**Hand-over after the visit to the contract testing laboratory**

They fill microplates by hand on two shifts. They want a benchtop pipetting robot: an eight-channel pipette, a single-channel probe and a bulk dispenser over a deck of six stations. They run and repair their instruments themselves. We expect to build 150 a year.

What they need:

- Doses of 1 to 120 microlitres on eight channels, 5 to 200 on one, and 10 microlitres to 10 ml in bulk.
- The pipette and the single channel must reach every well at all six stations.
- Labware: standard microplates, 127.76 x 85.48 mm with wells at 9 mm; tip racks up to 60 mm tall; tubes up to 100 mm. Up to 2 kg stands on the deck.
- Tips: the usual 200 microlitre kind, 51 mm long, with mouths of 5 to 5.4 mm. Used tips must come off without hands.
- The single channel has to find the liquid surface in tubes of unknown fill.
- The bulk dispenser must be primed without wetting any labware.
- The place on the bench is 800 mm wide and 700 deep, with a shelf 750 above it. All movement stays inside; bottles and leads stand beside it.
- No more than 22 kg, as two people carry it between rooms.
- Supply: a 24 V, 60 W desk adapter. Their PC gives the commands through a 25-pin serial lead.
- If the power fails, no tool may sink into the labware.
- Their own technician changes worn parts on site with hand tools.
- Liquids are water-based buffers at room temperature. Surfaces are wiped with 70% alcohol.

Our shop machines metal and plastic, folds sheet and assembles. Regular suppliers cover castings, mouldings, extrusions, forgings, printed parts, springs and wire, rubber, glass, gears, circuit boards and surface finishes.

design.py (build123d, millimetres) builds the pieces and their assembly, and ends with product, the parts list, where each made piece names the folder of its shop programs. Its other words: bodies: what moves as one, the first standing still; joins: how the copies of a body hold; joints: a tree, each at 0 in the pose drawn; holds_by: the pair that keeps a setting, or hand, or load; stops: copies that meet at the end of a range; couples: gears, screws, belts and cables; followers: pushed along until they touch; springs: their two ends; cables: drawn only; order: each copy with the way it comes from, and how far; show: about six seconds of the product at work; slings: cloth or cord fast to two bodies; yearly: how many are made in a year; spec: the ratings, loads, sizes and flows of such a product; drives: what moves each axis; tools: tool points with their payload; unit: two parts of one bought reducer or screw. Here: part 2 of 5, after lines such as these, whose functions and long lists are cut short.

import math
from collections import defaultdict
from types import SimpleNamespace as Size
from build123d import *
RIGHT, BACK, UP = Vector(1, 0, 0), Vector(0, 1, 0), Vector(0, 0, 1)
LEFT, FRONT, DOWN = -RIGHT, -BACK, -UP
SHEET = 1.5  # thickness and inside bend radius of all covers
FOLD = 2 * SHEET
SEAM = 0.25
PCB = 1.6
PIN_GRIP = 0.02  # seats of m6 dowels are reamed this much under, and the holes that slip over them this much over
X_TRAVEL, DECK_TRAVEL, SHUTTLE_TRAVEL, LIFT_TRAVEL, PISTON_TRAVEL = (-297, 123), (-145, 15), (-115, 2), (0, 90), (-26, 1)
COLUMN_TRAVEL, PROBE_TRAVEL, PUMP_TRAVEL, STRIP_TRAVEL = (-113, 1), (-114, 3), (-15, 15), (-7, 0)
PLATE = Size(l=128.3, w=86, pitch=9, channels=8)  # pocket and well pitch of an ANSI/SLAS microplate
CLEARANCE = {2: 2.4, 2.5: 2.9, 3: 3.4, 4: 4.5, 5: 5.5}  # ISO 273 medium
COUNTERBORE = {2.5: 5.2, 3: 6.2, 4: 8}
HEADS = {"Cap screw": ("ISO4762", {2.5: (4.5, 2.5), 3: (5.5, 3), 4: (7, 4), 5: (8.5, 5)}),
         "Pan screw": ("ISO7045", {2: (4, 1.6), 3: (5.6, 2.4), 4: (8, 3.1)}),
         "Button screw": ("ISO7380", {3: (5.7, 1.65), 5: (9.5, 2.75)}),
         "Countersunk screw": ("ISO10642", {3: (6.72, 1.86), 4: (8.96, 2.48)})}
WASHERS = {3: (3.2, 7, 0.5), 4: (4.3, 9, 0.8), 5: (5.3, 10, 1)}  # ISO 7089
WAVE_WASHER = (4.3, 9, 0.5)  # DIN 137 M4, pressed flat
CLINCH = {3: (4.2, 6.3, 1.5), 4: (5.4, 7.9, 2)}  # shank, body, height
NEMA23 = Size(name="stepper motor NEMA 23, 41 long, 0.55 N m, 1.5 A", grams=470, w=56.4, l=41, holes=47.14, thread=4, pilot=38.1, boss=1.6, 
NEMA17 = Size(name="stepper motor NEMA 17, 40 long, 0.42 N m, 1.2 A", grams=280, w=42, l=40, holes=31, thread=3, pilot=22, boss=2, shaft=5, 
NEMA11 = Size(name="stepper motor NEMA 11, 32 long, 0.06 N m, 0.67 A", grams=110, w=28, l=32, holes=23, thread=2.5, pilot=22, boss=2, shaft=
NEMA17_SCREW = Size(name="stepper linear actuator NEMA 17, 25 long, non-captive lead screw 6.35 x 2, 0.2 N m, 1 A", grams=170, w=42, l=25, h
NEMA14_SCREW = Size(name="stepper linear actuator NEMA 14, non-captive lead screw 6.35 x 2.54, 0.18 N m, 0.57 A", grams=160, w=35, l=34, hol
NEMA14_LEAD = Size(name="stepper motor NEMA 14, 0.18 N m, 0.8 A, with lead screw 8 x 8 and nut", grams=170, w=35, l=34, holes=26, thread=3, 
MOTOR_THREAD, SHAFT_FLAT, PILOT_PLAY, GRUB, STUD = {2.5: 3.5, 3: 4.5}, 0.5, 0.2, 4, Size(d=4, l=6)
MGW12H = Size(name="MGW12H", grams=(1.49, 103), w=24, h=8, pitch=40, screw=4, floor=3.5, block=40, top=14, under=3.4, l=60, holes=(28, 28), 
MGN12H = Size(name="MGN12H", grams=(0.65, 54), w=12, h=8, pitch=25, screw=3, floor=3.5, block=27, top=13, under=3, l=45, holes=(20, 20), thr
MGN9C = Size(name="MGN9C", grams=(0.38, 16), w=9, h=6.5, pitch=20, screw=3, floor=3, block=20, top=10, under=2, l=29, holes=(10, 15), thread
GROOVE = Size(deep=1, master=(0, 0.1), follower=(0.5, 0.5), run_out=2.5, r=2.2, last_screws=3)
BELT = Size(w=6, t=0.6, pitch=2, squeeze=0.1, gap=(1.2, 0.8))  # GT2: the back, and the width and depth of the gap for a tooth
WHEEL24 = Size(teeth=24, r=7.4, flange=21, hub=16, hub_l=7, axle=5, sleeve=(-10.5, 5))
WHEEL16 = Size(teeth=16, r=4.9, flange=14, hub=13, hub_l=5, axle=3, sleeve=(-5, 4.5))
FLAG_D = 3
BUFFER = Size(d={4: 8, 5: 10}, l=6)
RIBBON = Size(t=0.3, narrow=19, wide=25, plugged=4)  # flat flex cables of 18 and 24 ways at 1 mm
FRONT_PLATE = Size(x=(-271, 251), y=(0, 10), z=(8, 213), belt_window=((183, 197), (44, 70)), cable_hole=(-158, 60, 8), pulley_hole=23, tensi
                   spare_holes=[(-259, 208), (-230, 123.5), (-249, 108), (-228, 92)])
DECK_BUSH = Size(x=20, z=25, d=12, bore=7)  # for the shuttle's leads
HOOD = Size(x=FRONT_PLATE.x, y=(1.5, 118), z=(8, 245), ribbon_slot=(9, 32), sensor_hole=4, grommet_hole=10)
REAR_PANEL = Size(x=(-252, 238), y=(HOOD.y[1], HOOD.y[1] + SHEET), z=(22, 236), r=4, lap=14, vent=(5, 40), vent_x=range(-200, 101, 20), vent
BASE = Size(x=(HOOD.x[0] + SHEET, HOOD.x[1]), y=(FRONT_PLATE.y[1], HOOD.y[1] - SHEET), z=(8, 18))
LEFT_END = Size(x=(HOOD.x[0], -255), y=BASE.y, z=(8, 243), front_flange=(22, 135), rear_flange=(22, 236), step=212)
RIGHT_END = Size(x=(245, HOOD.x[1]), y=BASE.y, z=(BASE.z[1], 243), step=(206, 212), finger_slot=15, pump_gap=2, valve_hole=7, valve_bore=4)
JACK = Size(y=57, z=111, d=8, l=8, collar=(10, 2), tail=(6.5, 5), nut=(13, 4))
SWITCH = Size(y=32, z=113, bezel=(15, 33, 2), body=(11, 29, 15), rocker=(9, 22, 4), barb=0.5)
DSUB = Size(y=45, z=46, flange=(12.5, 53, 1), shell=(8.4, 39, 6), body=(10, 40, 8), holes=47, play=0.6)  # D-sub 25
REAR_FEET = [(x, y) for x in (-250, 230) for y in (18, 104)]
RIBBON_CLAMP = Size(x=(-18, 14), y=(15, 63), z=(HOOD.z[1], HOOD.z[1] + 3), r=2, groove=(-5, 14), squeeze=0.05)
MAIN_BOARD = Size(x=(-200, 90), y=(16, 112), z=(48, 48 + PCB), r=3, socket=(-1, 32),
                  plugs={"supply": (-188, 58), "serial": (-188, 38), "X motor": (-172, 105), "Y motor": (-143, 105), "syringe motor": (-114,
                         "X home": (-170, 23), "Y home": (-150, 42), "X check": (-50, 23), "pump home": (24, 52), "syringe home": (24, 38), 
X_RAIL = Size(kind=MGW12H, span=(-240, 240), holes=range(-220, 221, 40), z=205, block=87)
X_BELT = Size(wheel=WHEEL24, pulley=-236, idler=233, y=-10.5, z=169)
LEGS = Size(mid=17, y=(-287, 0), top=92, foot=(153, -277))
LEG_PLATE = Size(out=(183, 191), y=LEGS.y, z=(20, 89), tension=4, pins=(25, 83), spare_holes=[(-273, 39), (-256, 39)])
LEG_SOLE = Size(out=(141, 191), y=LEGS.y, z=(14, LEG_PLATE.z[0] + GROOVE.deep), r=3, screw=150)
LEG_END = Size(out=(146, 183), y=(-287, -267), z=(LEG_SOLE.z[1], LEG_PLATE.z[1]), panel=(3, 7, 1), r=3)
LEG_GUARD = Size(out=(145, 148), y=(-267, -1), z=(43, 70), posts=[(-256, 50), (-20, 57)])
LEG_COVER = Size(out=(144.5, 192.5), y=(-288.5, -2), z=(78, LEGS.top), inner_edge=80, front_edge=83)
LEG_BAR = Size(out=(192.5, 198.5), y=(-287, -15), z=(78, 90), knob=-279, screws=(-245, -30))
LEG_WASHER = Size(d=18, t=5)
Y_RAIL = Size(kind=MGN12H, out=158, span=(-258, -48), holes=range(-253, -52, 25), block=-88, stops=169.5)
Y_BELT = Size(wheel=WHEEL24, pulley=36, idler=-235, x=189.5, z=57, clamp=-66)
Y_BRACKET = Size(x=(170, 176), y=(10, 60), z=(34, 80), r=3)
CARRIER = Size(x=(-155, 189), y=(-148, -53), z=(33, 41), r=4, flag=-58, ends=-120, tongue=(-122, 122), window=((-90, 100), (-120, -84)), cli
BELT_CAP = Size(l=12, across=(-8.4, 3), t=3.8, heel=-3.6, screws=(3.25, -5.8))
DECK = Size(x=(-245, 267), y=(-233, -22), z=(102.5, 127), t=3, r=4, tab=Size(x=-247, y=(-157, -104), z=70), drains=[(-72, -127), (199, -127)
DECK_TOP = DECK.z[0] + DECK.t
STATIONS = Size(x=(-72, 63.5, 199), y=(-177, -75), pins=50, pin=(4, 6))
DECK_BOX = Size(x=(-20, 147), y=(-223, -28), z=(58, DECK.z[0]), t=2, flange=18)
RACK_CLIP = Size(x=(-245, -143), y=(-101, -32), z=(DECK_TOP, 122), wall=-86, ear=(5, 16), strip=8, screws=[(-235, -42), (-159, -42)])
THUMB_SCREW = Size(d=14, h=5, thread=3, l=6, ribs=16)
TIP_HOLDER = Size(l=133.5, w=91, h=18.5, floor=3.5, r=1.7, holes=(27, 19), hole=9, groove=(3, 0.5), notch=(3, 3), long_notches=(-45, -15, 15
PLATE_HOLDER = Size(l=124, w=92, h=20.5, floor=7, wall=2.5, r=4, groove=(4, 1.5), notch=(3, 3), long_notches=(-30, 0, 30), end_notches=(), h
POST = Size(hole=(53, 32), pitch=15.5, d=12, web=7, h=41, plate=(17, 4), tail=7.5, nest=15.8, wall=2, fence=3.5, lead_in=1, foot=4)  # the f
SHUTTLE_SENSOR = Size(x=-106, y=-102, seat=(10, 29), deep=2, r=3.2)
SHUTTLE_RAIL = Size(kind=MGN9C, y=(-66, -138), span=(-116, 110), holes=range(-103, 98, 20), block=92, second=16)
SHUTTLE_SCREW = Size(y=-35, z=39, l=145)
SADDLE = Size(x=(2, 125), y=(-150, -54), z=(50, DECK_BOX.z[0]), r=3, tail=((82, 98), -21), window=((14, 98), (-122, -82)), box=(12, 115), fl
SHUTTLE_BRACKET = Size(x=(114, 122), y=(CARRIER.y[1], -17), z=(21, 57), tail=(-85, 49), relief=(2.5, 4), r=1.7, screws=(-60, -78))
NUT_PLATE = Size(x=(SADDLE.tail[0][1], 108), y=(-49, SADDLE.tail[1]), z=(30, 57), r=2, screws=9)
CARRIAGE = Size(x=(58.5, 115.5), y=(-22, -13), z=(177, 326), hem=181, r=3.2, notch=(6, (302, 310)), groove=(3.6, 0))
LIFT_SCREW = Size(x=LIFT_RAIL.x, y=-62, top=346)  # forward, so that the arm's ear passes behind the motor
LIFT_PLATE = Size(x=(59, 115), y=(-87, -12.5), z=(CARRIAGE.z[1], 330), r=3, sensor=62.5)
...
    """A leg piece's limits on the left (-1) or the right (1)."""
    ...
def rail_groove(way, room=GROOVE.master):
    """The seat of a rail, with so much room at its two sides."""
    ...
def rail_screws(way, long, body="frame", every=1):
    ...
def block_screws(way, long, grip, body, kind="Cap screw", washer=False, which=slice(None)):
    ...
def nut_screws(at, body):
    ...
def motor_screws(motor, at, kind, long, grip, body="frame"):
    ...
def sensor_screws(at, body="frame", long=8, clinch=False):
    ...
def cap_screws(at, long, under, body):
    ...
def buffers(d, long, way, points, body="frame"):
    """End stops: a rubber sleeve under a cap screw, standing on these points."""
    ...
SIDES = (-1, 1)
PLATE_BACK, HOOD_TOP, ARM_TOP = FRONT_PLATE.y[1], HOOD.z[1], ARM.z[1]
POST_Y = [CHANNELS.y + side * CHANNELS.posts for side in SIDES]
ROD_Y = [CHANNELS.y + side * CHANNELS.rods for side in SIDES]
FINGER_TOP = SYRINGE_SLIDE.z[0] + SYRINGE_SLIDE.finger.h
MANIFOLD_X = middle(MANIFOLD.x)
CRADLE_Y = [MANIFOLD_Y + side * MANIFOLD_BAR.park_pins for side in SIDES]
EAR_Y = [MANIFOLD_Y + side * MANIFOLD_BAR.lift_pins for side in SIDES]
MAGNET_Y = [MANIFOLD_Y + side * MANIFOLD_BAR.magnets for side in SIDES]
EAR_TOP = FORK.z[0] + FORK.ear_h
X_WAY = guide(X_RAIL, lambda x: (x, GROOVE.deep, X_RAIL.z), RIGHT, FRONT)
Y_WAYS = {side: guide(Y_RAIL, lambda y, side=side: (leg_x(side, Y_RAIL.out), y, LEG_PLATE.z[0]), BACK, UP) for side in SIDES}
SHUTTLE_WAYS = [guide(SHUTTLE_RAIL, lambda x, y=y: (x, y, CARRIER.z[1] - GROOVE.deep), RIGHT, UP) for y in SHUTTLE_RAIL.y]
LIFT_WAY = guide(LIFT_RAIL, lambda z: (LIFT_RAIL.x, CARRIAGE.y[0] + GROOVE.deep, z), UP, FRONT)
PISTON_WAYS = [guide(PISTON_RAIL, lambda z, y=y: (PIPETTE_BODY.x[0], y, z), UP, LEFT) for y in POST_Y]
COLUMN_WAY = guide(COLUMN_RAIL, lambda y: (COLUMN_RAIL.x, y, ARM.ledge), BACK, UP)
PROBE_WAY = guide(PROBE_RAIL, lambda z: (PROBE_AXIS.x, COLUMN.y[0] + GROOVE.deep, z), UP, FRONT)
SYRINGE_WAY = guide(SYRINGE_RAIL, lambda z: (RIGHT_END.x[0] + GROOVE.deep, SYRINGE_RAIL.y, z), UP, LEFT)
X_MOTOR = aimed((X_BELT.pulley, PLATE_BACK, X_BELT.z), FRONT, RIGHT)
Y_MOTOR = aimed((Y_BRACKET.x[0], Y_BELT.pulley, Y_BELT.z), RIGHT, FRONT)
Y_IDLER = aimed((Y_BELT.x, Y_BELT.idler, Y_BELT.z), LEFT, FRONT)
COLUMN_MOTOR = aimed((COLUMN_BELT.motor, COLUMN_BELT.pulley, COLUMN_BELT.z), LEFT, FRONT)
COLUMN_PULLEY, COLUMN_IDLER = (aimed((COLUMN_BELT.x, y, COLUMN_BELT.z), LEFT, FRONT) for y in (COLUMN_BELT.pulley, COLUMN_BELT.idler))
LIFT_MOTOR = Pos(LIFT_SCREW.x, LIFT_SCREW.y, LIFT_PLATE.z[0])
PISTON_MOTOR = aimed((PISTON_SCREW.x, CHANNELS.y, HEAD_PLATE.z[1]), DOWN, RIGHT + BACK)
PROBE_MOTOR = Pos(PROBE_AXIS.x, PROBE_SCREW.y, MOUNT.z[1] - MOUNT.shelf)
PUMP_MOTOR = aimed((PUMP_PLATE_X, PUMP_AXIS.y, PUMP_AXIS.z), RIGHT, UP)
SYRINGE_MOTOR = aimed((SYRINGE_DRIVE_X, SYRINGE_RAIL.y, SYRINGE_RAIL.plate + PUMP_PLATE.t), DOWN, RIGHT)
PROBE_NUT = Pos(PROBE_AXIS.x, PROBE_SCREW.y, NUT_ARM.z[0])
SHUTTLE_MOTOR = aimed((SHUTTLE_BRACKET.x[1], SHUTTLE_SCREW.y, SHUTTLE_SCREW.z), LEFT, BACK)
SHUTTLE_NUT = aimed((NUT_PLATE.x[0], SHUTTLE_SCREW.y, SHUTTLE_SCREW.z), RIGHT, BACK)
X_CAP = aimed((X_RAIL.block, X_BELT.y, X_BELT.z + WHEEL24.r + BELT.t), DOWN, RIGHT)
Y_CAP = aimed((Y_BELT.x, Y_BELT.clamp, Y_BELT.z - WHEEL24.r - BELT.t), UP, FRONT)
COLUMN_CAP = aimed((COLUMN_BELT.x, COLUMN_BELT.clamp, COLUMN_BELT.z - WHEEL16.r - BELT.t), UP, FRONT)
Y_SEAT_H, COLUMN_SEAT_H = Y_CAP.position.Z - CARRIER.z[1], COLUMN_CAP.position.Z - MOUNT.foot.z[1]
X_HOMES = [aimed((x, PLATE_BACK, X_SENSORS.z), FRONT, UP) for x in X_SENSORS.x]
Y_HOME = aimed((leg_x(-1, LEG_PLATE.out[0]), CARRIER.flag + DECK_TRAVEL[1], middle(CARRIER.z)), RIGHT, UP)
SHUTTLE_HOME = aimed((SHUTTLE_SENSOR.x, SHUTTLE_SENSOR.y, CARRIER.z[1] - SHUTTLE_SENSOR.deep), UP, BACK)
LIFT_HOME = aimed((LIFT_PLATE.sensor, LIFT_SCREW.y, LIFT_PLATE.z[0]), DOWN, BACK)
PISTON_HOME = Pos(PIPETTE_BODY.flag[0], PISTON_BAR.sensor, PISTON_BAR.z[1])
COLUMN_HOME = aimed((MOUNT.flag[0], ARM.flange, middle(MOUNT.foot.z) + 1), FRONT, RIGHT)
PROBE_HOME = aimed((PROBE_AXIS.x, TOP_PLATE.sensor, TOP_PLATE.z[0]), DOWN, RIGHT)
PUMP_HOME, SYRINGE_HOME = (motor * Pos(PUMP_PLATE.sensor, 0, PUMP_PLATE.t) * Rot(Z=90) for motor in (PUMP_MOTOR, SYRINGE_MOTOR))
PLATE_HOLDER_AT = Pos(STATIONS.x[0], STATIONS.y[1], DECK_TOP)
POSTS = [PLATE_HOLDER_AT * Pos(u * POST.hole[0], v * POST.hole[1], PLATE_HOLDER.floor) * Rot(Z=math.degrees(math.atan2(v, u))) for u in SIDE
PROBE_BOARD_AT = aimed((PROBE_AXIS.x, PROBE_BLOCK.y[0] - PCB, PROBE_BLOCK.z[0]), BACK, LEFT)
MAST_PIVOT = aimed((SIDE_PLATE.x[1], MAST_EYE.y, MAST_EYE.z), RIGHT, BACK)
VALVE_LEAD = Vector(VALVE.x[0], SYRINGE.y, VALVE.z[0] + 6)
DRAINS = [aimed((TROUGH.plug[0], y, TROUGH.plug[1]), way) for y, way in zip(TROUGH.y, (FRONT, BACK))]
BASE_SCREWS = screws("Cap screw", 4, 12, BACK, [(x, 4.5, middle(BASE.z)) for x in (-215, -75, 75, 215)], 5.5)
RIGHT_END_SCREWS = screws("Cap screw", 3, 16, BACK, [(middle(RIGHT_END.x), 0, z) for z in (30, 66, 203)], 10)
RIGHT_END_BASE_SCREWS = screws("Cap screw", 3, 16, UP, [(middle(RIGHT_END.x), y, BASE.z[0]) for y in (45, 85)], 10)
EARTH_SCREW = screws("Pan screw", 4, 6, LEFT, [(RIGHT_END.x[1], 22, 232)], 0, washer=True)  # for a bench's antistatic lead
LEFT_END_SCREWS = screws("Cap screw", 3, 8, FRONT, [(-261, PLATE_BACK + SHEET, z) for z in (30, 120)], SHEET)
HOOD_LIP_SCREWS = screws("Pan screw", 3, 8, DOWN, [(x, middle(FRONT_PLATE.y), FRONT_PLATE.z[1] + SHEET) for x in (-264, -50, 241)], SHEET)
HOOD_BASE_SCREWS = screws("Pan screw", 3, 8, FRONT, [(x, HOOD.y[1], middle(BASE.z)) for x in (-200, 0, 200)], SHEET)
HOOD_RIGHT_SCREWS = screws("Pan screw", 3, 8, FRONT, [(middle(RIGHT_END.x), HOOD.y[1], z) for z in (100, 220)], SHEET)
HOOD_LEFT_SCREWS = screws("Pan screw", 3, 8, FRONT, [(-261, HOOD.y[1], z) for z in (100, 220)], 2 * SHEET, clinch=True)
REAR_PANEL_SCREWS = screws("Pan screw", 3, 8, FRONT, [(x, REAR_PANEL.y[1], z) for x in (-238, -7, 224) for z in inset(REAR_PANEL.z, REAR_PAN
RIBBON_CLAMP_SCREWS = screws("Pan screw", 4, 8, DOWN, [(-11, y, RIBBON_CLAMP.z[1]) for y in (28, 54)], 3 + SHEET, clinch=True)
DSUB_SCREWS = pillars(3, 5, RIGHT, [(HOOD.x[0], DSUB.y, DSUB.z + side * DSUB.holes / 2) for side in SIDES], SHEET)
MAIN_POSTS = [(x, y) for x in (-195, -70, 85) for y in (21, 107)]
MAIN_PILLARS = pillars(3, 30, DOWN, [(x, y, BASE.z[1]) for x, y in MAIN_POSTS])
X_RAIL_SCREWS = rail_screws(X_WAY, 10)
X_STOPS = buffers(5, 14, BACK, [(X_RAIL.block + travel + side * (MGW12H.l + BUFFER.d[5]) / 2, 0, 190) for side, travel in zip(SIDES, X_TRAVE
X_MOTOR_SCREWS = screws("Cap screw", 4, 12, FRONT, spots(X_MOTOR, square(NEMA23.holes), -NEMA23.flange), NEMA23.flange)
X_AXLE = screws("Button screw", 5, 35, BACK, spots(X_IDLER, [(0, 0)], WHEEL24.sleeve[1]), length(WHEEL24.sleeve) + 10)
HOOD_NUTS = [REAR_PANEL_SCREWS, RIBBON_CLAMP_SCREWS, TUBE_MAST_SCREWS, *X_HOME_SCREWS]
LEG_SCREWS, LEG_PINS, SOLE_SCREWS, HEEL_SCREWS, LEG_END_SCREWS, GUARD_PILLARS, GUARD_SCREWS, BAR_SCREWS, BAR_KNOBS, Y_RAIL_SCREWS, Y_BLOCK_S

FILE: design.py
for side in SIDES:
    wall_x, inward = leg_x(side, middle(LEG_PLATE.out)), LEFT * side
    LEG_SCREWS[side] = screws("Cap screw", 4, 20, FRONT, [(wall_x, PLATE_BACK, z) for z in (32, 74)], 10)
    LEG_PINS[side] = dowels(4, 10, BACK, [(wall_x, 0, z) for z in LEG_PLATE.pins], 5)
    HEEL_SCREWS[side] = screws("Cap screw", 3, 12, FRONT, [(leg_x(side, LEG_SOLE.screw), 6, middle(LEG_SOLE.z))], 6)
    SOLE_SCREWS[side] = screws("Countersunk screw", 4, 16, UP, [(wall_x - side, y, LEG_SOLE.z[0]) for y in (-262, -184, -106, -28)], 6)
    LEG_END_SCREWS[side] = screws("Cap screw", 4, 12, inward, [(leg_x(side, LEG_PLATE.out[1] - 4.5), -281, z) for z in (32, 57)], 3.5)
    GUARD_PILLARS[side] = pillars(4, 35, -inward, [(leg_x(side, LEG_PLATE.out[0]), y, z) for y, z in LEG_GUARD.posts])
    GUARD_SCREWS[side] = screws("Cap screw", 4, 10, -inward, [(leg_x(side, LEG_GUARD.out[0]), y, z) for y, z in LEG_GUARD.posts], 3)
    BAR_SCREWS[side] = screws("Cap screw", 4, 16, inward, [(leg_x(side, LEG_BAR.out[1]), y, middle(LEG_BAR.z)) for y in LEG_BAR.screws], 6 + SHEET, washer=True)
    BAR_KNOBS[side] = screws("Cap screw", 5, 20, inward, [(leg_x(side, LEG_BAR.out[1] + LEG_WASHER.t), LEG_BAR.knob, middle(LEG_BAR.z))], LEG_WASHER.t + 6 + SHEET)
    BAR_KNOBS[side].washers = standard("Leg washer", "nylon spacer 18 x 5.3 x 5", lambda: ring(5.3, LEG_WASHER.d, (0, LEG_WASHER.t)), [aimed(BAR_KNOBS[side].seats[0], inward)],
                                       material="PA6", finish="black plastic")
    Y_RAIL_SCREWS[side] = rail_screws(Y_WAYS[side], 8, every=2)
    Y_BLOCK_SCREWS[side] = block_screws(Y_WAYS[side], 8, 5, "carrier")
Y_STOPS = buffers(5, 12, DOWN, [(leg_x(1, Y_RAIL.stops), Y_RAIL.block + travel + side * (MGN12H.l + BUFFER.d[5]) / 2, LEG_SOLE.z[1]) for side, travel in zip(SIDES, DECK_TRAVEL)])
Y_BRACKET_SCREWS = screws("Cap screw", 3, 16, BACK, [(middle(Y_BRACKET.x), 0, Y_BELT.z + side * 7) for side in SIDES], 10)
Y_MOTOR_SCREWS = motor_screws(NEMA17, Y_MOTOR, "Cap screw", 10, 6)
Y_AXLE = screws("Button screw", 5, 30, RIGHT, spots(Y_IDLER, [(0, 0)], WHEEL24.sleeve[1]), length(WHEEL24.sleeve) + 8)
for axle in (X_AXLE, Y_AXLE):
    far_side = axle.seats[0] + axle.way * axle.grip
    axle.nuts = washers(5, [far_side], axle.way) + standard("Nut M5", "ISO4032 M5", lambda: nut(5, 8, 4.7), [aimed(far_side + axle.way * WASHERS[5][2], axle.way)], **A2)
Y_HOME_SCREWS = sensor_screws(Y_HOME)

# Fastenings of the deck
Y_CAP_SCREWS = cap_screws(Y_CAP, 16, Y_SEAT_H, "carrier")
Y_FLAG = dowels(FLAG_D, 12, RIGHT, [(CARRIER.x[0], CARRIER.flag, middle(CARRIER.z))], 6, "carrier")
SHUTTLE_RAIL_SCREWS = [rail_screws(way, 8, "carrier", every=2) for way in SHUTTLE_WAYS]
SHUTTLE_BLOCK_SCREWS = [block_screws(way, 8, 5.5, "deck", "Button screw") for way in SHUTTLE_WAYS]
SHUTTLE_STOP = buffers(4, 12, DOWN, [(SHUTTLE_RAIL.second + SHUTTLE_TRAVEL[0] - (MGN9C.l + BUFFER.d[4]) / 2, SHUTTLE_RAIL.y[0] - (MGN9C.w + BUFFER.d[4]) / 2, CARRIER.z[1])], "carrier")
SHUTTLE_BRACKET_SCREWS = screws("Cap screw", 3, 14, UP, [(middle(SHUTTLE_BRACKET.x), y, CARRIER.z[0]) for y in SHUTTLE_BRACKET.screws], length(CARRIER.z), "carrier")
SHUTTLE_MOTOR_SCREWS = motor_screws(NEMA14_LEAD, SHUTTLE_MOTOR, "Cap screw", 8, 4, "carrier")
SHUTTLE_HOME_SCREWS = sensor_screws(SHUTTLE_HOME, "carrier")
SHUTTLE_FLAG = dowels(FLAG_D, 12, UP, [(SADDLE.flag, SHUTTLE_SENSOR.y, SADDLE.z[0])], 5, "deck")
SHUTTLE_NUT_SCREWS = nut_screws(SHUTTLE_NUT, "deck")
NUT_PLATE_SCREWS = screws("Cap screw", 3, 16, LEFT, [(NUT_PLATE.x[1], SHUTTLE_SCREW.y + side * NUT_PLATE.screws, middle(SADDLE.z)) for side in SIDES], length(NUT_PLATE.x), "deck")
DECK_BOX_SCREWS = screws("Cap screw", 4, 8, DOWN, [(x, y, DECK_BOX.z[0] + DECK_BOX.t) for x in SADDLE.box for y in SHUTTLE_RAIL.y], DECK_BOX.t, "deck")
DECK_SCREWS = screws("Countersunk screw", 3, 8, DOWN, [(x, y, DECK_TOP) for x in inset(DECK_BOX.x, DECK_BOX.flange / 2) for y in range(-211, -35, 35)], DECK.t + DECK_BOX.t, "deck", clinch=True)
STATION_PINS = dowels(*STATIONS.pin, DOWN, [(x + side * STATIONS.pins, y, DECK_TOP) for x in STATIONS.x for y in STATIONS.y for side in SIDES], DECK.t, "deck")
POST_SCREWS = screws("Cap screw", 3, 10, DOWN, [point for at in POSTS for point in spots(at, [(0, 0), (-POST.pitch, 0)], POST.foot)], POST.foot, "deck")

# Fastenings of the carriage
X_BLOCK_SCREWS = block_screws(X_WAY, 8, 5, "carriage", "Button screw")
X_CAP_SCREWS = cap_screws(X_CAP, 8, 0, "carriage")
LIFT_RAIL_SCREWS = rail_screws(LIFT_WAY, 10, "carriage")
LIFT_STOP = buffers(5, 14, BACK, [(middle((ANCHOR.x[0], ANCHOR.tail[0])), CARRIAGE.y[0], ARM_TOP + LIFT_TRAVEL[0] - BUFFER.d[5] / 2)], "carriage")
LIFT_PLATE_SCREWS = screws("Countersunk screw", 4, 12, DOWN, [(x, -18, LIFT_PLATE.z[1]) for x in (65, 109)], 4, "carriage")
LIFT_MOTOR_SCREWS = motor_screws(NEMA17_SCREW, LIFT_MOTOR, "Countersunk screw", 8, 4, "carriage")
LIFT_HOME_SCREWS = sensor_screws(LIFT_HOME, "carriage", 6)
BRACKET_SCREWS = screws("Cap screw", 3, 8, FRONT, [(x, CARRIAGE.y[1] + SHEET, 258) for x in (68, 108)], SHEET, "carriage")
BRACKET_STANDOFFS = standard("Clinch standoff", "STANDOFF M3x8", lambda: ring(3, CLINCH[3][0], (0, 8)), [Pos(x, y, BRACKET.z[1] - SHEET) for x, y in CARRIAGE_BOARD.posts], "carriage")
CARRIAGE_BOARD_SCREWS = screws("Pan screw", 3, 8, DOWN, [(x, y, CARRIAGE_BOARD.z[1]) for x, y in CARRIAGE_BOARD.posts], PCB, "carriage")
CARRIAGE_COVER_SCREWS = [screws("Pan screw", 3, 8, way, [(x, middle(CARRIAGE.y), z)], SHEET, "carriage") for way, x, z in ((RIGHT, CARRIAGE_COVER.x[0], 296), (LEFT, CARRIAGE_COVER.x[1], 278))]

# Fastenings of the arm
LIFT_BLOCK_SCREWS = block_screws(LIFT_WAY, 16, ARM.y[1] - ARM.flange, "arm", which=slice(2))
EAR_SCREWS = block_screws(LIFT_WAY, 8, ARM.y[1] - ARM.ear.y, "arm", "Countersunk screw", which=slice(2, 4))
ANCHOR_SCREWS = screws("Cap screw", 3, 10, DOWN, [(x, -53.5, ARM_TOP + 4) for x in inset(ARM.spine, 3.5)], 4, "arm")
LIFT_FLAG = dowels(FLAG_D, 28, DOWN, [(LIFT_PLATE.sensor, LIFT_SCREW.y, ANCHOR.z[1])], length(ANCHOR.z), "arm")
# These screws reach their threads, and the dowels their holes, before the barrels' springs begin to press
PIPETTE_BODY_SCREWS = screws("Cap screw", 3, 30, UP, [(CHANNELS.x, y, ARM_TOP - 21) for y in POST_Y], 21, "arm")
PIPETTE_BODY_PINS = dowels(3, 16, DOWN, [(PIPETTE_BODY.pins[0], CHANNELS.y + side * PIPETTE_BODY.pins[1], ARM_TOP) for side in SIDES], 8, "arm")
PISTON_RAIL_SCREWS = [rail_screws(way, 8, "arm") for way in PISTON_WAYS]
PISTON_STOP = buffers(4, 12, BACK, [(CHANNELS.x, PIPETTE_BODY.y[0], PIPETTE_BODY.stop)], "arm")
PISTON_FLAG = dowels(FLAG_D, 16, FRONT, [(PIPETTE_BODY.flag[0], PIPETTE_BODY.y[1], PIPETTE_BODY.flag[1])], 7, "arm")
STRIPPER_SCREWS = screws("Countersunk screw", 3, 10, UP, [(CHANNELS.x, y, ARM.z[0]) for y in ROD_Y], STRIPPER.z[1] - ARM.z[0], "stripper")
COLUMN_RAIL_SCREWS = rail_screws(COLUMN_WAY, 8, "arm")
COLUMN_MOTOR_SCREWS = motor_screws(NEMA11, COLUMN_MOTOR, "Cap screw", 8, COLUMN_BELT.motor - ARM.spine[0], "arm")
COLUMN_AXLE = screws("Cap screw", 3, 14, RIGHT, spots(COLUMN_IDLER, [(0, 0)], WHEEL16.sleeve[1]), length(WHEEL16.sleeve), "arm")
TENSIONER_SCREWS = screws("Button screw", 3, 10, RIGHT, [(TENSIONER.x[0], y, COLUMN_BELT.z) for y in TENSIONER.screws], 5, "arm")
JACK_SCREW = screws("Cap screw", 3, 8, BACK, [(TENSIONER.jack, ARM.y[0] - 8, COLUMN_BELT.z)], 2, "arm")
COLUMN_HOME_SCREWS = sensor_screws(COLUMN_HOME, "arm")
HOOK_SCREWS = screws("Cap screw", 4, 12, BACK, [(x, HOOK.y[0], middle(HOOK.z)) for x in (47, 75)], 6, "arm")
FORK_SCREWS = screws("Cap screw", 3, 20, LEFT, [(FORK.x[0] + 15, -201.5, middle(FORK.z))], 15, "arm")
FORK_TAIL_SCREWS = screws("Cap screw", 4, 30, LEFT, [(FORK.spine, y, 164) for y in (-92, -83)], FORK.spine - FORK.x[0], "arm")
FORK_DOWELS = dowels(3, 8, LEFT, [(FORK.x[0], y, 161) for y in (-214.5, -115)], 4, "arm")
FORK_PINS = dowels(3, 12, DOWN, [(FORK.pin, y, EAR_TOP) for y in EAR_Y], 7, "arm")
FORK_MAGNETS = magnets(DOWN, [(FORK.pin, y, EAR_TOP) for y in MAGNET_Y], "arm")
LOWER_JAW_SCREWS = screws("Pan screw", 4, 16, DOWN, [(108, y, LOWER_JAW.z[1]) for y in (-224, -212, -121)], 10, "arm", washer=True)
JAW_STRIP_SCREWS = screws("Pan screw", 3, 20, DOWN, [(middle(JAW_STRIP.x), y, JAW_STRIP.z[1]) for y in (-195, -158)], 12, "arm")
COLUMN_BUMPERS = [aimed((49, ARM.trough[0], 165), FRONT), aimed((49, ARM.trough[1], 165), BACK)]

# Fastenings of the piston head
PISTON_BLOCK_SCREWS = [block_screws(way, 8, 5, "piston head", "Button screw", washer=True) for way in PISTON_WAYS]
PISTON_MOTOR_SCREWS = motor_screws(NEMA14_SCREW, PISTON_MOTOR, "Cap screw", 10, 6, "piston head")
HEAD_PLATE_SCREWS = screws("Cap screw", 3, 16, DOWN, [(x, y, HEAD_PLATE.z[1]) for x, y in ((104, -188), (104, -141), (80, -190.5), (80, -138.5))], 10, "piston head")
UPPER_JAW_SCREWS = screws("Pan screw", 4, 20, DOWN, [(107, -222, PISTON_BAR.z[1])], 10, "piston head", washer=True)
UPPER_JAW_SMALL_SCREWS = screws("Pan screw", 3, 20, DOWN, [(108.5, -208, PISTON_BAR.z[1]), (112, -120, PISTON_BAR.z[1])], 10, "piston head")
PISTON_HOME_SCREWS = sensor_screws(PISTON_HOME, "piston head")
HEAD_PILLARS = pillars(3, 8, DOWN, [(x, y, HEAD_PLATE.z[1]) for x, y in HEAD_BOARD.posts], body="piston head")
HEAD_BOARD_SCREWS = screws("Pan screw", 3, 8, DOWN, [(x, y, HEAD_BOARD.z[1]) for x, y in HEAD_BOARD.posts], PCB, "piston head")
HEAD_COVER_SCREWS = [screws("Pan screw", 3, 8, way, [(x, y, 262) for y in (-178, -149)], SHEET, "piston head", washer=True) for way, x in zip((RIGHT, LEFT), HEAD_COVER.x)]

# Fastenings of the column and the probe
COLUMN_BLOCK_SCREWS = block_screws(COLUMN_WAY, 6, 3.5, "column", "Button screw")
COLUMN_CAP_SCREWS = cap_screws(COLUMN_CAP, 12, COLUMN_SEAT_H, "column")
COLUMN_FLAG = dowels(FLAG_D, 16, FRONT, [(MOUNT.flag[0], MOUNT.foot.y[1], MOUNT.flag[1])], 8, "column")
COLUMN_SCREWS = screws("Cap screw", 3, 16, BACK, [(x, COLUMN.y[0], z) for x in inset(MOUNT.x, MOUNT.wall / 2) for z in (166, 186)], length(COLUMN.y), "column")
PROBE_MOTOR_SCREWS = motor_screws(NEMA14_LEAD, PROBE_MOTOR, "Button screw", 12, MOUNT.shelf, "column")
PROBE_RAIL_SCREWS = rail_screws(PROBE_WAY, 10, "column")
TOP_PLATE_SCREWS = screws("Cap screw", 4, 12, DOWN, [(PROBE_AXIS.x, middle(COLUMN.y), TOP_PLATE.z[1])], 6, "column")
PROBE_HOME_SCREWS = sensor_screws(PROBE_HOME, "column")
COLUMN_PILLARS = pillars(3, 30, DOWN, [(x, y, TOP_PLATE.z[1]) for x, y in COLUMN_BOARD.posts], body="column")
COVER_PILLARS = pillars(3, 15, DOWN, [(x, y, COLUMN_BOARD.z[1]) for x, y in COLUMN_BOARD.posts], PCB, "column")
COLUMN_COVER_SCREWS = screws("Pan screw", 3, 8, DOWN, [(x, y, COLUMN_COVER.z[1]) for x, y in COLUMN_BOARD.posts], SHEET, "column", washer=True)
PROBE_BLOCK_SCREWS = block_screws(PROBE_WAY, 12, 9, "probe")
NUT_ARM_SCREWS = screws("Cap screw", 3, 30, LEFT, [(NUT_ARM.leg + 25.5, PROBE_AXIS.y + side * 8.5, middle(NUT_ARM.z)) for side in SIDES], 25.5, "probe", locked=True)
NUT_SCREWS = nut_screws(PROBE_NUT, "probe")
PROBE_FLAG = dowels(FLAG_D, 12, FRONT, [(PROBE_AXIS.x, NUT_ARM.y[1], NUT_ARM.flag)], 4, "probe")
STRAP_SCREW = screws("Pan screw", 3, 8, DOWN, [(STRAP.screw, PROBE_AXIS.y, STRAP.z[1])], SHEET, "probe")
TERMINAL_SCREW = screws("Pan screw", 3, 6, DOWN, [(STRAP.terminal, PROBE_AXIS.y, STRAP.z[1])], SHEET, "probe")
TERMINAL_NUT = standard("Nut M3", "ISO4032 M3", lambda: nut(3, 5.5, 2.4), [aimed((STRAP.terminal, PROBE_AXIS.y, STRAP.z[0]), DOWN)], "probe", **A2)
PROBE_BOARD_SCREWS = screws("Pan screw", 2, 6, BACK, spots(PROBE_BOARD_AT, PROBE_BOARD.holes), PCB, "probe")

# Fastenings of the pumps
PUMP_PLATE_EDGE = [(PUMP_PLATE.span[1], side * PUMP_PLATE.screws) for side in SIDES]
PUMP_MOTOR_SCREWS, SYRINGE_MOTOR_SCREWS = (motor_screws(NEMA14_SCREW, at, "Cap screw", 6, PUMP_PLATE.t - PUMP_PLATE.sink) for at in (PUMP_MOTOR, SYRINGE_MOTOR))
PUMP_HOME_SCREWS, SYRINGE_HOME_SCREWS = sensor_screws(PUMP_HOME), sensor_screws(SYRINGE_HOME)
PUMP_PLATE_SCREWS = screws("Cap screw", 3, 12, DOWN, [point + UP * 5 for point in spots(PUMP_MOTOR, PUMP_PLATE_EDGE, PUMP_PLATE.t / 2)], 5)
SYRINGE_PLATE_SCREWS = screws("Cap screw", 3, 12, LEFT, [point + RIGHT * 6 for point in spots(SYRINGE_MOTOR, PUMP_PLATE_EDGE, PUMP_PLATE.t / 2)], 6)
PUMP_BODY_SCREWS = screws("Cap screw", 3, 12, DOWN, [(x, PUMP_AXIS.y + side * 13, HANGER.z[0] + 5) for x in (211, 224) for side in SIDES], 5)
PUMP_HEAD_SCREWS = screws("Cap screw", 3, 20, LEFT, [(PUMP_HEAD.x[1], PUMP_AXIS.y + u, PUMP_AXIS.z + v) for u, v in square(2 * PUMP_HEAD.screws)], 12, washer=True)
HANGER_SCREWS = screws("Pan screw", 4, 20, DOWN, [(x, y, HOOD_TOP + GROMMET.top) for x, y in HANGER.mounts], HOOD_TOP + GROMMET.top - HANGER.z[1], washer=True)
PUMP_FLAG = dowels(FLAG_D, 24, UP, [(PUMP_PISTON.pin, PUMP_AXIS.y, PUMP_AXIS.z - PUMP_PISTON.d / 2)], PUMP_PISTON.pin_depth - 0.5, "pump piston")
SYRINGE_RAIL_SCREWS = rail_screws(SYRINGE_WAY, 8)
SYRINGE_BLOCK_SCREWS = block_screws(SYRINGE_WAY, 20, 17.5, "syringe slide")
SYRINGE_FLAG = dowels(FLAG_D, 20, RIGHT, [(SYRINGE_SLIDE.x[0], SYRINGE_RAIL.y, SYRINGE_SLIDE.flag)], 4, "syringe slide")
PLUNGER_SCREW = screws("Cap screw", 3, 12, UP, [(SYRINGE.x, SYRINGE.y, SYRINGE_SLIDE.z[0])], SYRINGE_SLIDE.finger.h, "syringe slide")
VALVE_SCREWS = screws("Cap screw", 3, 10, RIGHT, [(RIGHT_END.x[0], SYRINGE.y + side * 6, 195) for side in SIDES], 6)

# Fastenings of the trough and the manifold
GUSSET_SCREWS = [screws(kind, 4, 12, BACK, [(237, GUSSET.y[0], z)], 6) for kind, z in (("Countersunk screw", 108), ("Cap screw", 132))]
GUSSET_PINS = dowels(4, 10, BACK, [(245, 0, z) for z in (112, 128)], 5)

SPACER_SCREWS = screws("Cap screw", 4, 12, FRONT, [(middle(SPACER.x), GUSSET.y[1], z) for z in (136, 148)], GUSSET.y[1] - SPACER.y[1])
SIDE_PLATE_SCREWS = screws("Cap screw", 4, 16, LEFT, [(SIDE_PLATE.x[1], y, z) for y, z in ((-60, 145), (-60, 165), (-28, 155))], 8)
SIDE_PLATE_PINS = dowels(4, 10, LEFT, [(SPACER.x[1], y, z) for y, z in ((-45, 141), (-15, 170))], 5)
TROUGH_SCREWS = screws("Cap screw", 4, 16, LEFT, [(SIDE_PLATE.x[1], y, 145) for y in (-200, -118)], 8)
TROUGH_PLUGS = [screws("Cap screw", 5, 12, -normal(at), spots(at, [(0, 0)], 1), 1) for at in DRAINS]
for plug, at in zip(TROUGH_PLUGS, DRAINS):
    plug.washers = standard("Sealing ring", "PTFE sealing ring 5 x 9 x 1", lambda: ring(5, 9, (0, 1)), [at], material="PTFE", finish="white plastic")
CRADLE_SCREWS = screws("Cap screw", 4, 12, DOWN, [(middle(SIDE_PLATE.x), y + side * CRADLE.screws, CRADLE.z[1]) for y in CRADLE_Y for side in SIDES], 6)
CRADLE_DOWELS = dowels(3, 8, DOWN, [(middle(SIDE_PLATE.x), y, CRADLE.z[0]) for y in CRADLE_Y], 4)
CRADLE_PINS = dowels(3, 12, DOWN, [(MANIFOLD_X, y, CRADLE.z[1]) for y in CRADLE_Y], 6)
MANIFOLD_SCREWS = screws("Pan screw", 3, 14, DOWN, [(MANIFOLD_X, MANIFOLD_Y + k * MANIFOLD_BAR.screws, MANIFOLD_BAR.z[1]) for k in (-1, 0, 1)], 8)
BAR_MAGNETS = magnets(UP, [(MANIFOLD_X, y, MANIFOLD_BAR.z[0]) for y in MAGNET_Y])
MAST_WASHER = washers(4, spots(MAST_PIVOT, [(0, 0)], WIRE.d), RIGHT)
MAST_SPRING = standard("Wave washer M4", "DIN137 M4", lambda: ring(*WAVE_WASHER[:2], (0, WAVE_WASHER[2])), [MAST_PIVOT * Pos(Z=WIRE.d + WASHERS[4][2])], **A2)
MAST_GRIP = WIRE.d + WASHERS[4][2] + WAVE_WASHER[2]
HOSE_MAST_SCREW = screws("Pan screw", 4, 10, LEFT, spots(MAST_PIVOT, [(0, 0)], MAST_GRIP), MAST_GRIP, locked=True)
MAST_STOPS = screws("Cap screw", 4, 8, LEFT, [(MAST_PIVOT * Rot(Z=HOSE_MAST.lean + swing) * Pos(along, WIRE.r + side * (WIRE.d + HEADS["Cap screw"][1][4][0]) / 2)).position
                                              for swing, (along, side) in zip(HOSE_MAST.swing, HOSE_MAST.stops)], 0)


# Housing

def both(patterns):
    return [patterns[side] for side in SIDES]


def make_front_plate():
    s, t = FRONT_PLATE, length(FRONT_PLATE.y)
    with BuildPart() as plate, datum(s):
        block(s.x, s.y, s.z)
        pocket(s.belt_window[0], s.y, s.belt_window[1], 4, "y")
        holes([(s.cable_hole[0], 0, s.cable_hole[1])], BACK, s.cable_hole[2], t)
        holes([(DECK_BUSH.x, 0, DECK_BUSH.z)], BACK, DECK_BUSH.d, t)
        holes([(x, 0, z) for x, z in s.spare_holes], BACK, 3, t)
        rail_groove(X_WAY)
        holes([X_MOTOR.position], FRONT, s.pulley_hole, t)
        holes([X_MOTOR.position], FRONT, NEMA23.pilot + PILOT_PLAY, NEMA23.boss + 0.4)
        slots("y", s.y, [(X_BELT.idler, X_BELT.z)], CLEARANCE[5], s.tension)
        tap(X_RAIL_SCREWS, X_STOPS, X_MOTOR_SCREWS, LEFT_END_SCREWS, *GUSSET_SCREWS, through=t)
        tap(HOOD_LIP_SCREWS)
        clear(BASE_SCREWS, sink=4.5)
        clear(*both(HEEL_SCREWS), sink=4)
        clear(RIGHT_END_SCREWS, Y_BRACKET_SCREWS, *both(LEG_SCREWS))
        ream(GUSSET_PINS, *both(LEG_PINS), run_on=t)
    return plate.part


def make_base_plate():
    s = BASE
    with BuildPart() as plate, datum(s):
        block(s.x, s.y, s.z)
        holes([(x, y, s.z[0]) for x, y in REAR_FEET], UP, STUD.d, length(s.z))
        tap(MAIN_PILLARS, through=length(s.z))
        tap(BASE_SCREWS, HOOD_BASE_SCREWS)
        clear(RIGHT_END_BASE_SCREWS)
    return plate.part


def make_hood():
    s, lip, wall = HOOD, FRONT_PLATE.z[1], PLATE_BACK + SHEET
    with BuildPart() as hood, datum(s):
        folded("x", s.x, [(s.y[0], lip), (wall, lip), (wall, s.z[1] - SHEET), (BASE.y[1], s.z[1] - SHEET), (BASE.y[1], s.z[0])])
        top = (s.z[1] - SHEET, s.z[1])
        pocket(about(MAIN_BOARD.socket[0], s.ribbon_slot[0]), about(MAIN_BOARD.socket[1], s.ribbon_slot[1]), top, 1)
        holes([(x, y, s.z[1]) for x, y in HANGER.mounts], DOWN, s.grommet_hole, SHEET)
        holes([at.position for at in X_HOMES], BACK, s.sensor_hole, SHEET)
        pocket(inset(REAR_PANEL.x, REAR_PANEL.lap), (BASE.y[1], s.y[1]), inset(REAR_PANEL.z, REAR_PANEL.lap), REAR_PANEL.r, "y")
        clear(HOOD_LIP_SCREWS, HOOD_BASE_SCREWS, HOOD_RIGHT_SCREWS, HOOD_LEFT_SCREWS)
        clinch_holes(*HOOD_NUTS)
    return hood.part


def make_rear_panel():
    s = REAR_PANEL
    with BuildPart() as panel, datum(s):
        block(s.x, s.y, s.z, s.r, "y")
        slots("y", s.y, [(x, z) for x in s.vent_x for z in s.vent_z], *s.vent, 90)
        clear(REAR_PANEL_SCREWS)
    return panel.part


def make_left_end():
    s, web = LEFT_END, inset(LEFT_END.y, FOLD)
    face, wall = (s.x[0], s.x[0] + SHEET), s.y[0] + SHEET + SEAM
    with BuildPart() as end, datum(s):
        profile("x", face, [(s.y[0], s.z[0]), (s.y[1], s.z[0]), (s.y[1], s.z[1], SHEET), (wall, s.z[1], SHEET), (wall, s.step), (s.y[0], s.step)])
        for flange, edge, fold, outward in ((s.front_flange, s.y[0], web[0], -1), (s.rear_flange, s.y[1], web[1], 1)):
            pocket(face, sorted((edge, fold)), flange)
            for relief in ((flange[0] - SHEET, flange[0]), (flange[1], flange[1] + SHEET)):
                pocket(face, sorted((edge, fold - outward)), relief)
            bend("z", flange, (s.x[0] + FOLD, fold), (-1, outward))
            block((s.x[0] + FOLD, s.x[1]), sorted((edge, edge - outward * SHEET)), flange)
        holes([(s.x[0], JACK.y, JACK.z)], RIGHT, JACK.d + 0.3, SHEET)
        pocket(face, about(SWITCH.y, SWITCH.body[0] + 0.2), about(SWITCH.z, SWITCH.body[1] + 0.2))
        pocket(face, about(DSUB.y, DSUB.shell[0] + 2 * DSUB.play), about(DSUB.z, DSUB.shell[1] + 2 * DSUB.play), 2, "x")
        clear(LEFT_END_SCREWS, DSUB_SCREWS)
        clinch_holes(HOOD_LEFT_SCREWS)
    return end.part


def make_right_end():
    s, t, gap = RIGHT_END, length(RIGHT_END.x), about(PUMP_AXIS.y, length(HANGER.y) - 20)
    floor, wall = PUMP_BODY.z[0] - s.pump_gap, s.y[0] + SHEET + SEAM
    with BuildPart() as end, datum(s):
        profile("x", s.x, [(s.y[0], s.z[0]), (s.y[1], s.z[0]), (s.y[1], s.z[1], 2), (gap[1], s.z[1]), (gap[1], floor, 4), (gap[0], floor, 4), (gap[0], s.z[1]),
                           (wall, s.z[1], 2), (wall, s.step[1], 4), (s.y[0], s.step[0])])
        pocket(s.x, about(SYRINGE.y, s.finger_slot), (SYRINGE_SLIDE.z[0] + PUMP_TRAVEL[0], FINGER_TOP + PUMP_TRAVEL[1]), 2.2, "x")
        holes([VALVE_LEAD], LEFT, s.valve_hole, t)
        rail_groove(SYRINGE_WAY)
        tap(SYRINGE_RAIL_SCREWS, EARTH_SCREW, through=t)
        tap(RIGHT_END_SCREWS, RIGHT_END_BASE_SCREWS, HOOD_RIGHT_SCREWS)
        clear(SYRINGE_PLATE_SCREWS, VALVE_SCREWS)
    return end.part


def make_cable_clamp():
    s = RIBBON_CLAMP
    with BuildPart() as clamp, datum(s):
        block(s.x, s.y, s.z, s.r)
        pocket((s.groove[0], s.x[1]), s.y, (s.z[0], s.z[0] + RIBBON.t - s.squeeze))
        clear(RIBBON_CLAMP_SCREWS)
    return clamp.part


def board(s, posts):
    block(s.x, s.y, s.z, s.r)
    holes([(x, y, s.z[0]) for x, y in posts], UP, 3.2, PCB)


def make_main_board():
    with BuildPart() as pcb, datum(MAIN_BOARD):
        board(MAIN_BOARD, MAIN_POSTS)
    return pcb.part


# Legs

def leg_plate(side):
    s = leg(LEG_PLATE, side)
    t = length(s.x)
    with BuildPart() as plate, datum(s):
        block(s.x, s.y, s.z)
        tap(BAR_SCREWS[side], BAR_KNOBS[side], GUARD_PILLARS[side], through=t)
        tap(LEG_SCREWS[side], SOLE_SCREWS[side])
        clear(LEG_END_SCREWS[side], sink=4.5)
        slip(LEG_PINS[side])
        holes([(s.x[0], y, z) for y, z in LEG_PLATE.spare_holes], RIGHT, CLEARANCE[4], t)
        if side > 0:
            slots("x", s.x, [(Y_BELT.idler, Y_BELT.z)], CLEARANCE[5], LEG_PLATE.tension)
        else:
            tap(Y_HOME_SCREWS, through=t)
    return plate.part


def leg_sole(side):
    s = leg(LEG_SOLE, side)
    with BuildPart() as sole, datum(s):
        block(s.x, s.y, s.z)
        fillet(sole.edges().filter_by(Axis.Z).group_by(Axis.Y)[0].sort_by(Axis.X)[0 if side > 0 else -1], LEG_SOLE.r)
        wall = leg(LEG_PLATE, side)
        pocket(wall.x, wall.y, wall.z)
        rail_groove(Y_WAYS[side], GROOVE.master if side > 0 else GROOVE.follower)
        holes([(leg_x(side, LEGS.foot[0]), LEGS.foot[1], s.z[0])], UP, STUD.d, length(s.z))
        tap(Y_RAIL_SCREWS[side], *[Y_STOPS] * (side > 0), through=length(s.z))
        tap(HEEL_SCREWS[side])
        clear(SOLE_SCREWS[side])
    return sole.part


def leg_end(side):
    s, (margin, rim, deep) = leg(LEG_END, side), LEG_END.panel
    with BuildPart() as end, datum(s):
        block(s.x, s.y, s.z)
        pocket(inset(s.x, margin), (s.y[0], s.y[0] + deep), (s.z[0] + margin, s.z[1] - rim), LEG_END.r, "y")
        tap(LEG_END_SCREWS[side])
    return end.part


def leg_cover(side):
    s, (inner, outer) = leg(LEG_COVER, side), (leg_x(side, out) for out in LEG_COVER.out)
    fold = (s.y[0] + FOLD, s.y[1])
    with BuildPart() as cover, datum(s):
        block(inset(s.x, FOLD), fold, (s.z[1] - SHEET, s.z[1]))
        skirt("x", outer, side, s.z[1], fold, level(fold, s.z[0]))
        skirt("x", inner, -side, s.z[1], fold, level(fold, LEG_COVER.inner_edge))
        skirt("y", s.y[0], -1, s.z[1], inset(s.x, FOLD), level(s.x, LEG_COVER.front_edge))
        clear(BAR_SCREWS[side], BAR_KNOBS[side])
    return cover.part


def make_left_leg_plate():
    return leg_plate(-1)


def make_right_leg_plate():
    return leg_plate(1)


def make_left_sole():
    return leg_sole(-1)


def make_right_sole():
    return leg_sole(1)


def make_left_leg_end():
    return leg_end(-1)


def make_right_leg_end():
    return leg_end(1)


def make_left_leg_cover():
    return leg_cover(-1)


def make_right_leg_cover():
    return leg_cover(1)


def make_leg_guard():
    s = leg(LEG_GUARD, 1)
    with BuildPart() as guard, datum(s):
        block(s.x, s.y, s.z, 1, "x")
        clear(GUARD_SCREWS[1])
    return guard.part


def make_leg_bar():
    s = leg(LEG_BAR, 1)
    with BuildPart() as bar, datum(s):
        block(s.x, s.y, s.z)
        clear(BAR_SCREWS[1], BAR_KNOBS[1])
    return bar.part


def make_y_motor_bracket():
    s = Y_BRACKET
    with BuildPart() as bracket, datum(s):
        profile("x", s.x, [(s.y[0], s.z[0]), (s.y[1], s.z[0], s.r), (s.y[1], s.z[1], s.r), (s.y[0], s.z[1])])
        holes([Y_MOTOR.position], RIGHT, NEMA17.pilot + PILOT_PLAY, length(s.x))
        clear(Y_MOTOR_SCREWS)
        tap(Y_BRACKET_SCREWS)
    return bracket.part


# Deck

def make_deck_carrier():
    s, home = CARRIER, SHUTTLE_SENSOR
    with BuildPart() as carrier, datum(s):
        profile("z", s.z, [(s.x[0], s.ends, s.r), (s.tongue[0], s.ends, 2 * s.r), (s.tongue[0], s.y[0], s.r), (s.tongue[1], s.y[0], s.r), (s.tongue[1], s.ends, 2 * s.r),
                           (s.x[1], s.ends, s.r), (s.x[1], s.y[1], s.r), (s.x[0], s.y[1], s.r)])
        pocket(*s.window, s.z, 2 * s.r)
        for way, room in zip(SHUTTLE_WAYS, (GROOVE.master, GROOVE.follower)):
            rail_groove(way, room)
        pocket(about(home.x, home.seat[0]), about(home.y, home.seat[1]), (s.z[1] - home.deep, s.z[1]), home.r)
        tap(SHUTTLE_HOME_SCREWS, through=length(s.z) - home.deep)
        clear(*both(Y_BLOCK_SCREWS), sink=3)
        clear(SHUTTLE_BRACKET_SCREWS)
        tap(Y_CAP_SCREWS, SHUTTLE_STOP, *SHUTTLE_RAIL_SCREWS, through=length(s.z))
        ream(Y_FLAG)
    return carrier.part


def make_saddle():
    s, ((left, right), end) = SADDLE, SADDLE.tail
    with BuildPart() as saddle, datum(s):
        profile("z", s.z, [(s.x[0], s.y[0], s.r), (s.x[1], s.y[0], s.r), (s.x[1], s.y[1], s.r), (right, s.y[1], s.r), (right, end), (left, end, s.r), (left, s.y[1], s.r), (s.x[0], s.y[1], s.r)])
        pocket(*s.window, s.z, 2 * s.r)
        clear(*SHUTTLE_BLOCK_SCREWS, sink=2.5)
        tap(DECK_BOX_SCREWS, through=length(s.z))
        tap(NUT_PLATE_SCREWS)
        ream(SHUTTLE_FLAG, run_on=3)
    return saddle.part


def make_shuttle_bracket():
    s, (end, top), seat = SHUTTLE_BRACKET, SHUTTLE_BRACKET.tail, CARRIER.z[1]
    back, low = s.y[0] + s.relief[0], seat - s.relief[1]
    with BuildPart() as bracket, datum(s):
        profile("x", s.x, [(end, seat), (back, seat, s.r), (back, low, s.r), (s.y[0], low), (s.y[0], s.z[0], s.r), (s.y[1], s.z[0], s.r), (s.y[1], s.z[1], s.r),
                           (s.y[0], s.z[1], s.r), (s.y[0], top, s.r), (end, top)])
        holes([SHUTTLE_MOTOR.position], LEFT, NEMA14_LEAD.pilot + PILOT_PLAY, NEMA14_LEAD.boss + 0.5)
        holes([SHUTTLE_MOTOR.position], LEFT, NUT.screw_hole, length(s.x))
        clear(SHUTTLE_MOTOR_SCREWS, sink=4)
        tap(SHUTTLE_BRACKET_SCREWS, through=length(s.x))
    return bracket.part


def make_nut_plate():
    s = NUT_PLATE
    with BuildPart() as plate, datum(s):
        block(s.x, s.y, s.z, s.r, "x")
        holes([SHUTTLE_NUT.position], RIGHT, NUT.d + PILOT_PLAY, length(s.x))
        slots("x", (s.x[1] - NUT.sink, s.x[1]), [(SHUTTLE_SCREW.y, SHUTTLE_SCREW.z)], COUNTERBORE[3], NUT.holes)
        clear(SHUTTLE_NUT_SCREWS)
        clear(NUT_PLATE_SCREWS)
    return plate.part


def belt_block(z):
    s, (u, v) = BELT_CAP, BELT_CAP.screws
    block(about(0, s.l), s.across, z)
    holes([(-u, v, z[0]), (u, v, z[0])], UP, CLEARANCE[2.5], length(z))


def make_belt_cap():
    """Its teeth mesh with the belt's, and its lands squeeze the belt's back."""
    s, land, (wide, deep) = BELT_CAP, BELT.t - BELT.squeeze, BELT.gap
    run = (s.heel + wide / 2 + 0.1, s.across[1])
    with BuildPart() as cap:
        belt_block((0, s.t))
        pocket(about(0, s.l), (s.heel, s.across[1]), (0, land))
        slots("z", (land, land + deep), [(x, middle(run)) for x in range(-s.l // 2, s.l // 2 + 1, BELT.pitch)], wide, length(run), 90)
    return cap.part


def make_y_belt_seat():
    with BuildPart() as seat:
        belt_block((-Y_SEAT_H, 0))
    return seat.part


def make_column_belt_seat():
    with BuildPart() as seat:
        belt_block((-COLUMN_SEAT_H, 0))
    return seat.part


def make_deck_box():
    s = DECK_BOX
    (left, right), rim = inset(s.x, s.flange), s.z[1] - s.t
    with BuildPart() as box, datum(s):
        folded("y", s.y, [(s.x[0], rim), (left, rim), (left, s.z[0]), (right, s.z[0]), (right, rim), (s.x[1], rim)], s.t, s.t)
        holes(DECK_BOX_SCREWS.seats, DOWN, CLEARANCE[4], s.t)
        clinch_holes(DECK_SCREWS, t=s.t)
    return box.part


def make_deck():
    s, floor, reach = DECK, (DECK.z[0], DECK_TOP), DECK.t + DECK.r
    fold = s.tab.x + reach
    with BuildPart() as deck, datum(s):
        folded("x", s.x, [(s.y[0], s.z[1]), (s.y[0], s.z[0]), (s.y[1], s.z[0]), (s.y[1], s.z[1])], s.t, s.r)
        fillet(deck.edges().filter_by(Axis.Y).group_by(Axis.Z)[-1], s.r)
        pocket((s.x[0], fold), s.tab.y, floor)
        for relief in ((s.tab.y[0] - s.t, s.tab.y[0]), (s.tab.y[1], s.tab.y[1] + s.t)):
            pocket((s.x[0], fold + 1), relief, floor)
        bend("y", s.tab.y, (fold, DECK_TOP - reach), (-1, 1), s.t, s.r)
        block((s.tab.x, s.tab.x + s.t), s.tab.y, (s.tab.z, DECK_TOP - reach))
        holes([(x, y, DECK_TOP) for x, y in s.drains], DOWN, s.drain, s.t)
        holes(STATION_PINS.seats, DOWN, STATION_PINS.d - PIN_GRIP, s.t)
        holes([(x, y, DECK_TOP) for x, y in RACK_CLIP.screws], DOWN, THUMB_SCREW.thread, s.t)
        clear(DECK_SCREWS)
    return deck.part


def make_rack_clip():
    s, root = RACK_CLIP, RACK_CLIP.wall - RACK_CLIP.strip
    with BuildPart() as clip, datum(s):
        folded("x", s.x, [(s.y[0], s.z[1] - SHEET), (s.wall - SHEET, s.z[1] - SHEET), (s.wall - SHEET, s.z[0]), (s.y[1], s.z[0])])
        profile("z", (s.z[1] - SHEET, s.z[1]), [(s.x[0] + s.ear[0], s.y[0]), (s.x[0] + s.ear[1], root), (s.x[1] - s.ear[1], root), (s.x[1] - s.ear[0], s.y[0])], Mode.SUBTRACT)
        holes([(x, y, s.z[0]) for x, y in s.screws], UP, CLEARANCE[THUMB_SCREW.thread], SHEET)
    return clip.part


def tray(s, well):
    """A labware holder: a rim with notches round a well, with a shallow groove along its floor, on two of the deck's pins."""
    rim = (s.h - s.notch[1], s.h)
    block(about(0, s.l), about(0, s.w), (0, s.h), 2)
    pocket(about(0, well[0]), about(0, well[1]), (s.floor, s.h), s.r)
    slots("z", (s.floor - s.groove[1], s.floor), [(0, 0)], s.groove[0], 2 * (STATIONS.pins - 8))
    for x in s.long_notches:
        pocket(about(x, s.notch[0]), about(0, s.w), rim)
    for y in s.end_notches:
        pocket(about(0, s.l), about(y, s.notch[0]), rim)
    holes([(side * STATIONS.pins, 0, 0) for side in SIDES], UP, STATIONS.pin[0] + 0.4, s.floor)


def make_tip_box_holder():
    s = TIP_HOLDER
    with BuildPart() as holder:
        tray(s, (PLATE.l, PLATE.w))
        holes([(x, y, 0) for x, y in square(2 * s.holes[0], 2 * s.holes[1])], UP, s.hole, s.floor)
    return holder.part


def make_plate_holder():
    s = PLATE_HOLDER
    with BuildPart() as holder:
        tray(s, (s.l - 2 * s.wall, s.w - 2 * s.wall))
        holes([(*s.hole[:2], 0)], UP, s.hole[2], s.floor)
        with datum(PLATE_HOLDER_AT):
            tap(POST_SCREWS, through=s.floor)
    return holder.part


def make_corner_post():
    s, half = POST, POST.plate[0] / 2
    tip, centres = s.nest + s.wall * math.sqrt(2), [(0, 0, 0), (-s.pitch, 0, 0)]
    with BuildPart() as post:
        with Locations(*centres):
            Cylinder(s.d / 2, s.h, align=ON_END)
        block((-s.pitch, 0), about(0, s.web), (0, s.h))
        profile("z", (s.h - s.plate[1], s.h), [(-s.pitch - s.tail, -half, 3), (tip - half, -half), (tip, 0), (tip - half, half), (-s.pitch - s.tail, half, 3)])
        profile("z", (s.h, s.h + s.fence), [(tip - half, -half), (tip, 0), (tip - half, half), (s.nest - half, half), (s.nest, 0), (s.nest - half, -half)])
        chamfer(post.edges().group_by(Axis.Z)[-1].sort_by(SortBy.LENGTH)[-4:].sort_by(Axis.X)[:2], s.lead_in)
        holes(centres, UP, CLEARANCE[3], s.foot)
        holes([(x, y, s.foot) for x, y, _ in centres], UP, COUNTERBORE[3] + 0.8, s.h - s.foot)
    return post.part


# Carriage

def make_carriage_plate():
    s, belt, (deep, notch) = CARRIAGE, X_CAP.position, CARRIAGE.notch
    lug = about(belt.X, BELT_CAP.l)
    with BuildPart() as plate, datum(s):
        profile("y", s.y, [(s.x[0], s.hem), (lug[0], s.hem, s.r), (lug[0], belt.Z), (lug[1], belt.Z), (lug[1], s.hem, s.r), (s.x[1], s.hem), (s.x[1], s.z[1]), (s.x[0], s.z[1])])
        block(lug, (s.y[1], belt.Y - BELT_CAP.across[0]), (belt.Z, X_RAIL.z - MGW12H.block / 2 - 0.5))
        for edge in s.x:
            pocket(about(edge, 2 * deep), s.y, notch, s.r, "y")
        rail_groove(LIFT_WAY, s.groove)
        clear(X_BLOCK_SCREWS, sink=length(s.y) - X_BLOCK_SCREWS.grip)
        tap(LIFT_RAIL_SCREWS, through=length(s.y) - GROOVE.deep)
        tap(LIFT_STOP, BRACKET_SCREWS, through=length(s.y))
        tap(X_CAP_SCREWS, LIFT_PLATE_SCREWS, *CARRIAGE_COVER_SCREWS)
    return plate.part


def make_lift_motor_plate():
    s = LIFT_PLATE
    with BuildPart() as plate, datum(s):
        block(s.x, s.y, s.z, s.r)
        holes([LIFT_MOTOR.position], UP, NEMA17_SCREW.pilot + PILOT_PLAY, length(s.z))
        clear(LIFT_PLATE_SCREWS, LIFT_MOTOR_SCREWS)
        tap(LIFT_HOME_SCREWS, through=length(s.z))
    return plate.part

def make_board_bracket():
    s, web = BRACKET, (BRACKET.y[0], BRACKET.y[0] + SHEET)
    fold, (low, high) = s.y[0] + FOLD, inset(s.z, FOLD)
    with BuildPart() as bracket, datum(s):
        profile("y", web, [(s.flag[0], low), (s.flag[1], low), (s.flag[1], low + 2 * FOLD), (s.x[1], low + 2 * FOLD, s.r), (s.x[1], high), (s.x[0], high), (s.x[0], s.flag_root, s.r), (s.flag[0], s.flag_root, s.r)])
        bend("x", s.flag, (fold, low), (-1, -1))
        block(s.flag, (fold, s.flag_tip), (s.z[0], s.z[0] + SHEET))
        bend("x", s.x, (fold, high), (-1, 1))
        profile("z", (s.z[1] - SHEET, s.z[1]), [(s.x[0], fold), (s.x[1], fold), (s.x[1], s.y[1], s.r), (s.wing[0], s.y[1], s.r), (*s.wing, s.r), (s.x[0], s.wing[1], s.r)])
        clear(BRACKET_SCREWS)
        holes([(x, y, s.z[1]) for x, y in CARRIAGE_BOARD.posts], DOWN, CLINCH[3][0], SHEET)
    return bracket.part


def make_carriage_board():
    s = CARRIAGE_BOARD
    with BuildPart() as pcb, datum(s):
        profile("z", s.z, [(x, y, s.r) for x, y in ((s.x[0], s.step[1]), s.step, (s.step[0], s.y[0]), (s.x[1], s.y[0]),
                                                    (s.x[1], s.notch[1]), s.notch, (s.notch[0], s.y[1]), (s.x[0], s.y[1]))])
        holes([(x, y, s.z[0]) for x, y in s.posts], UP, 3.2, PCB)
    return pcb.part
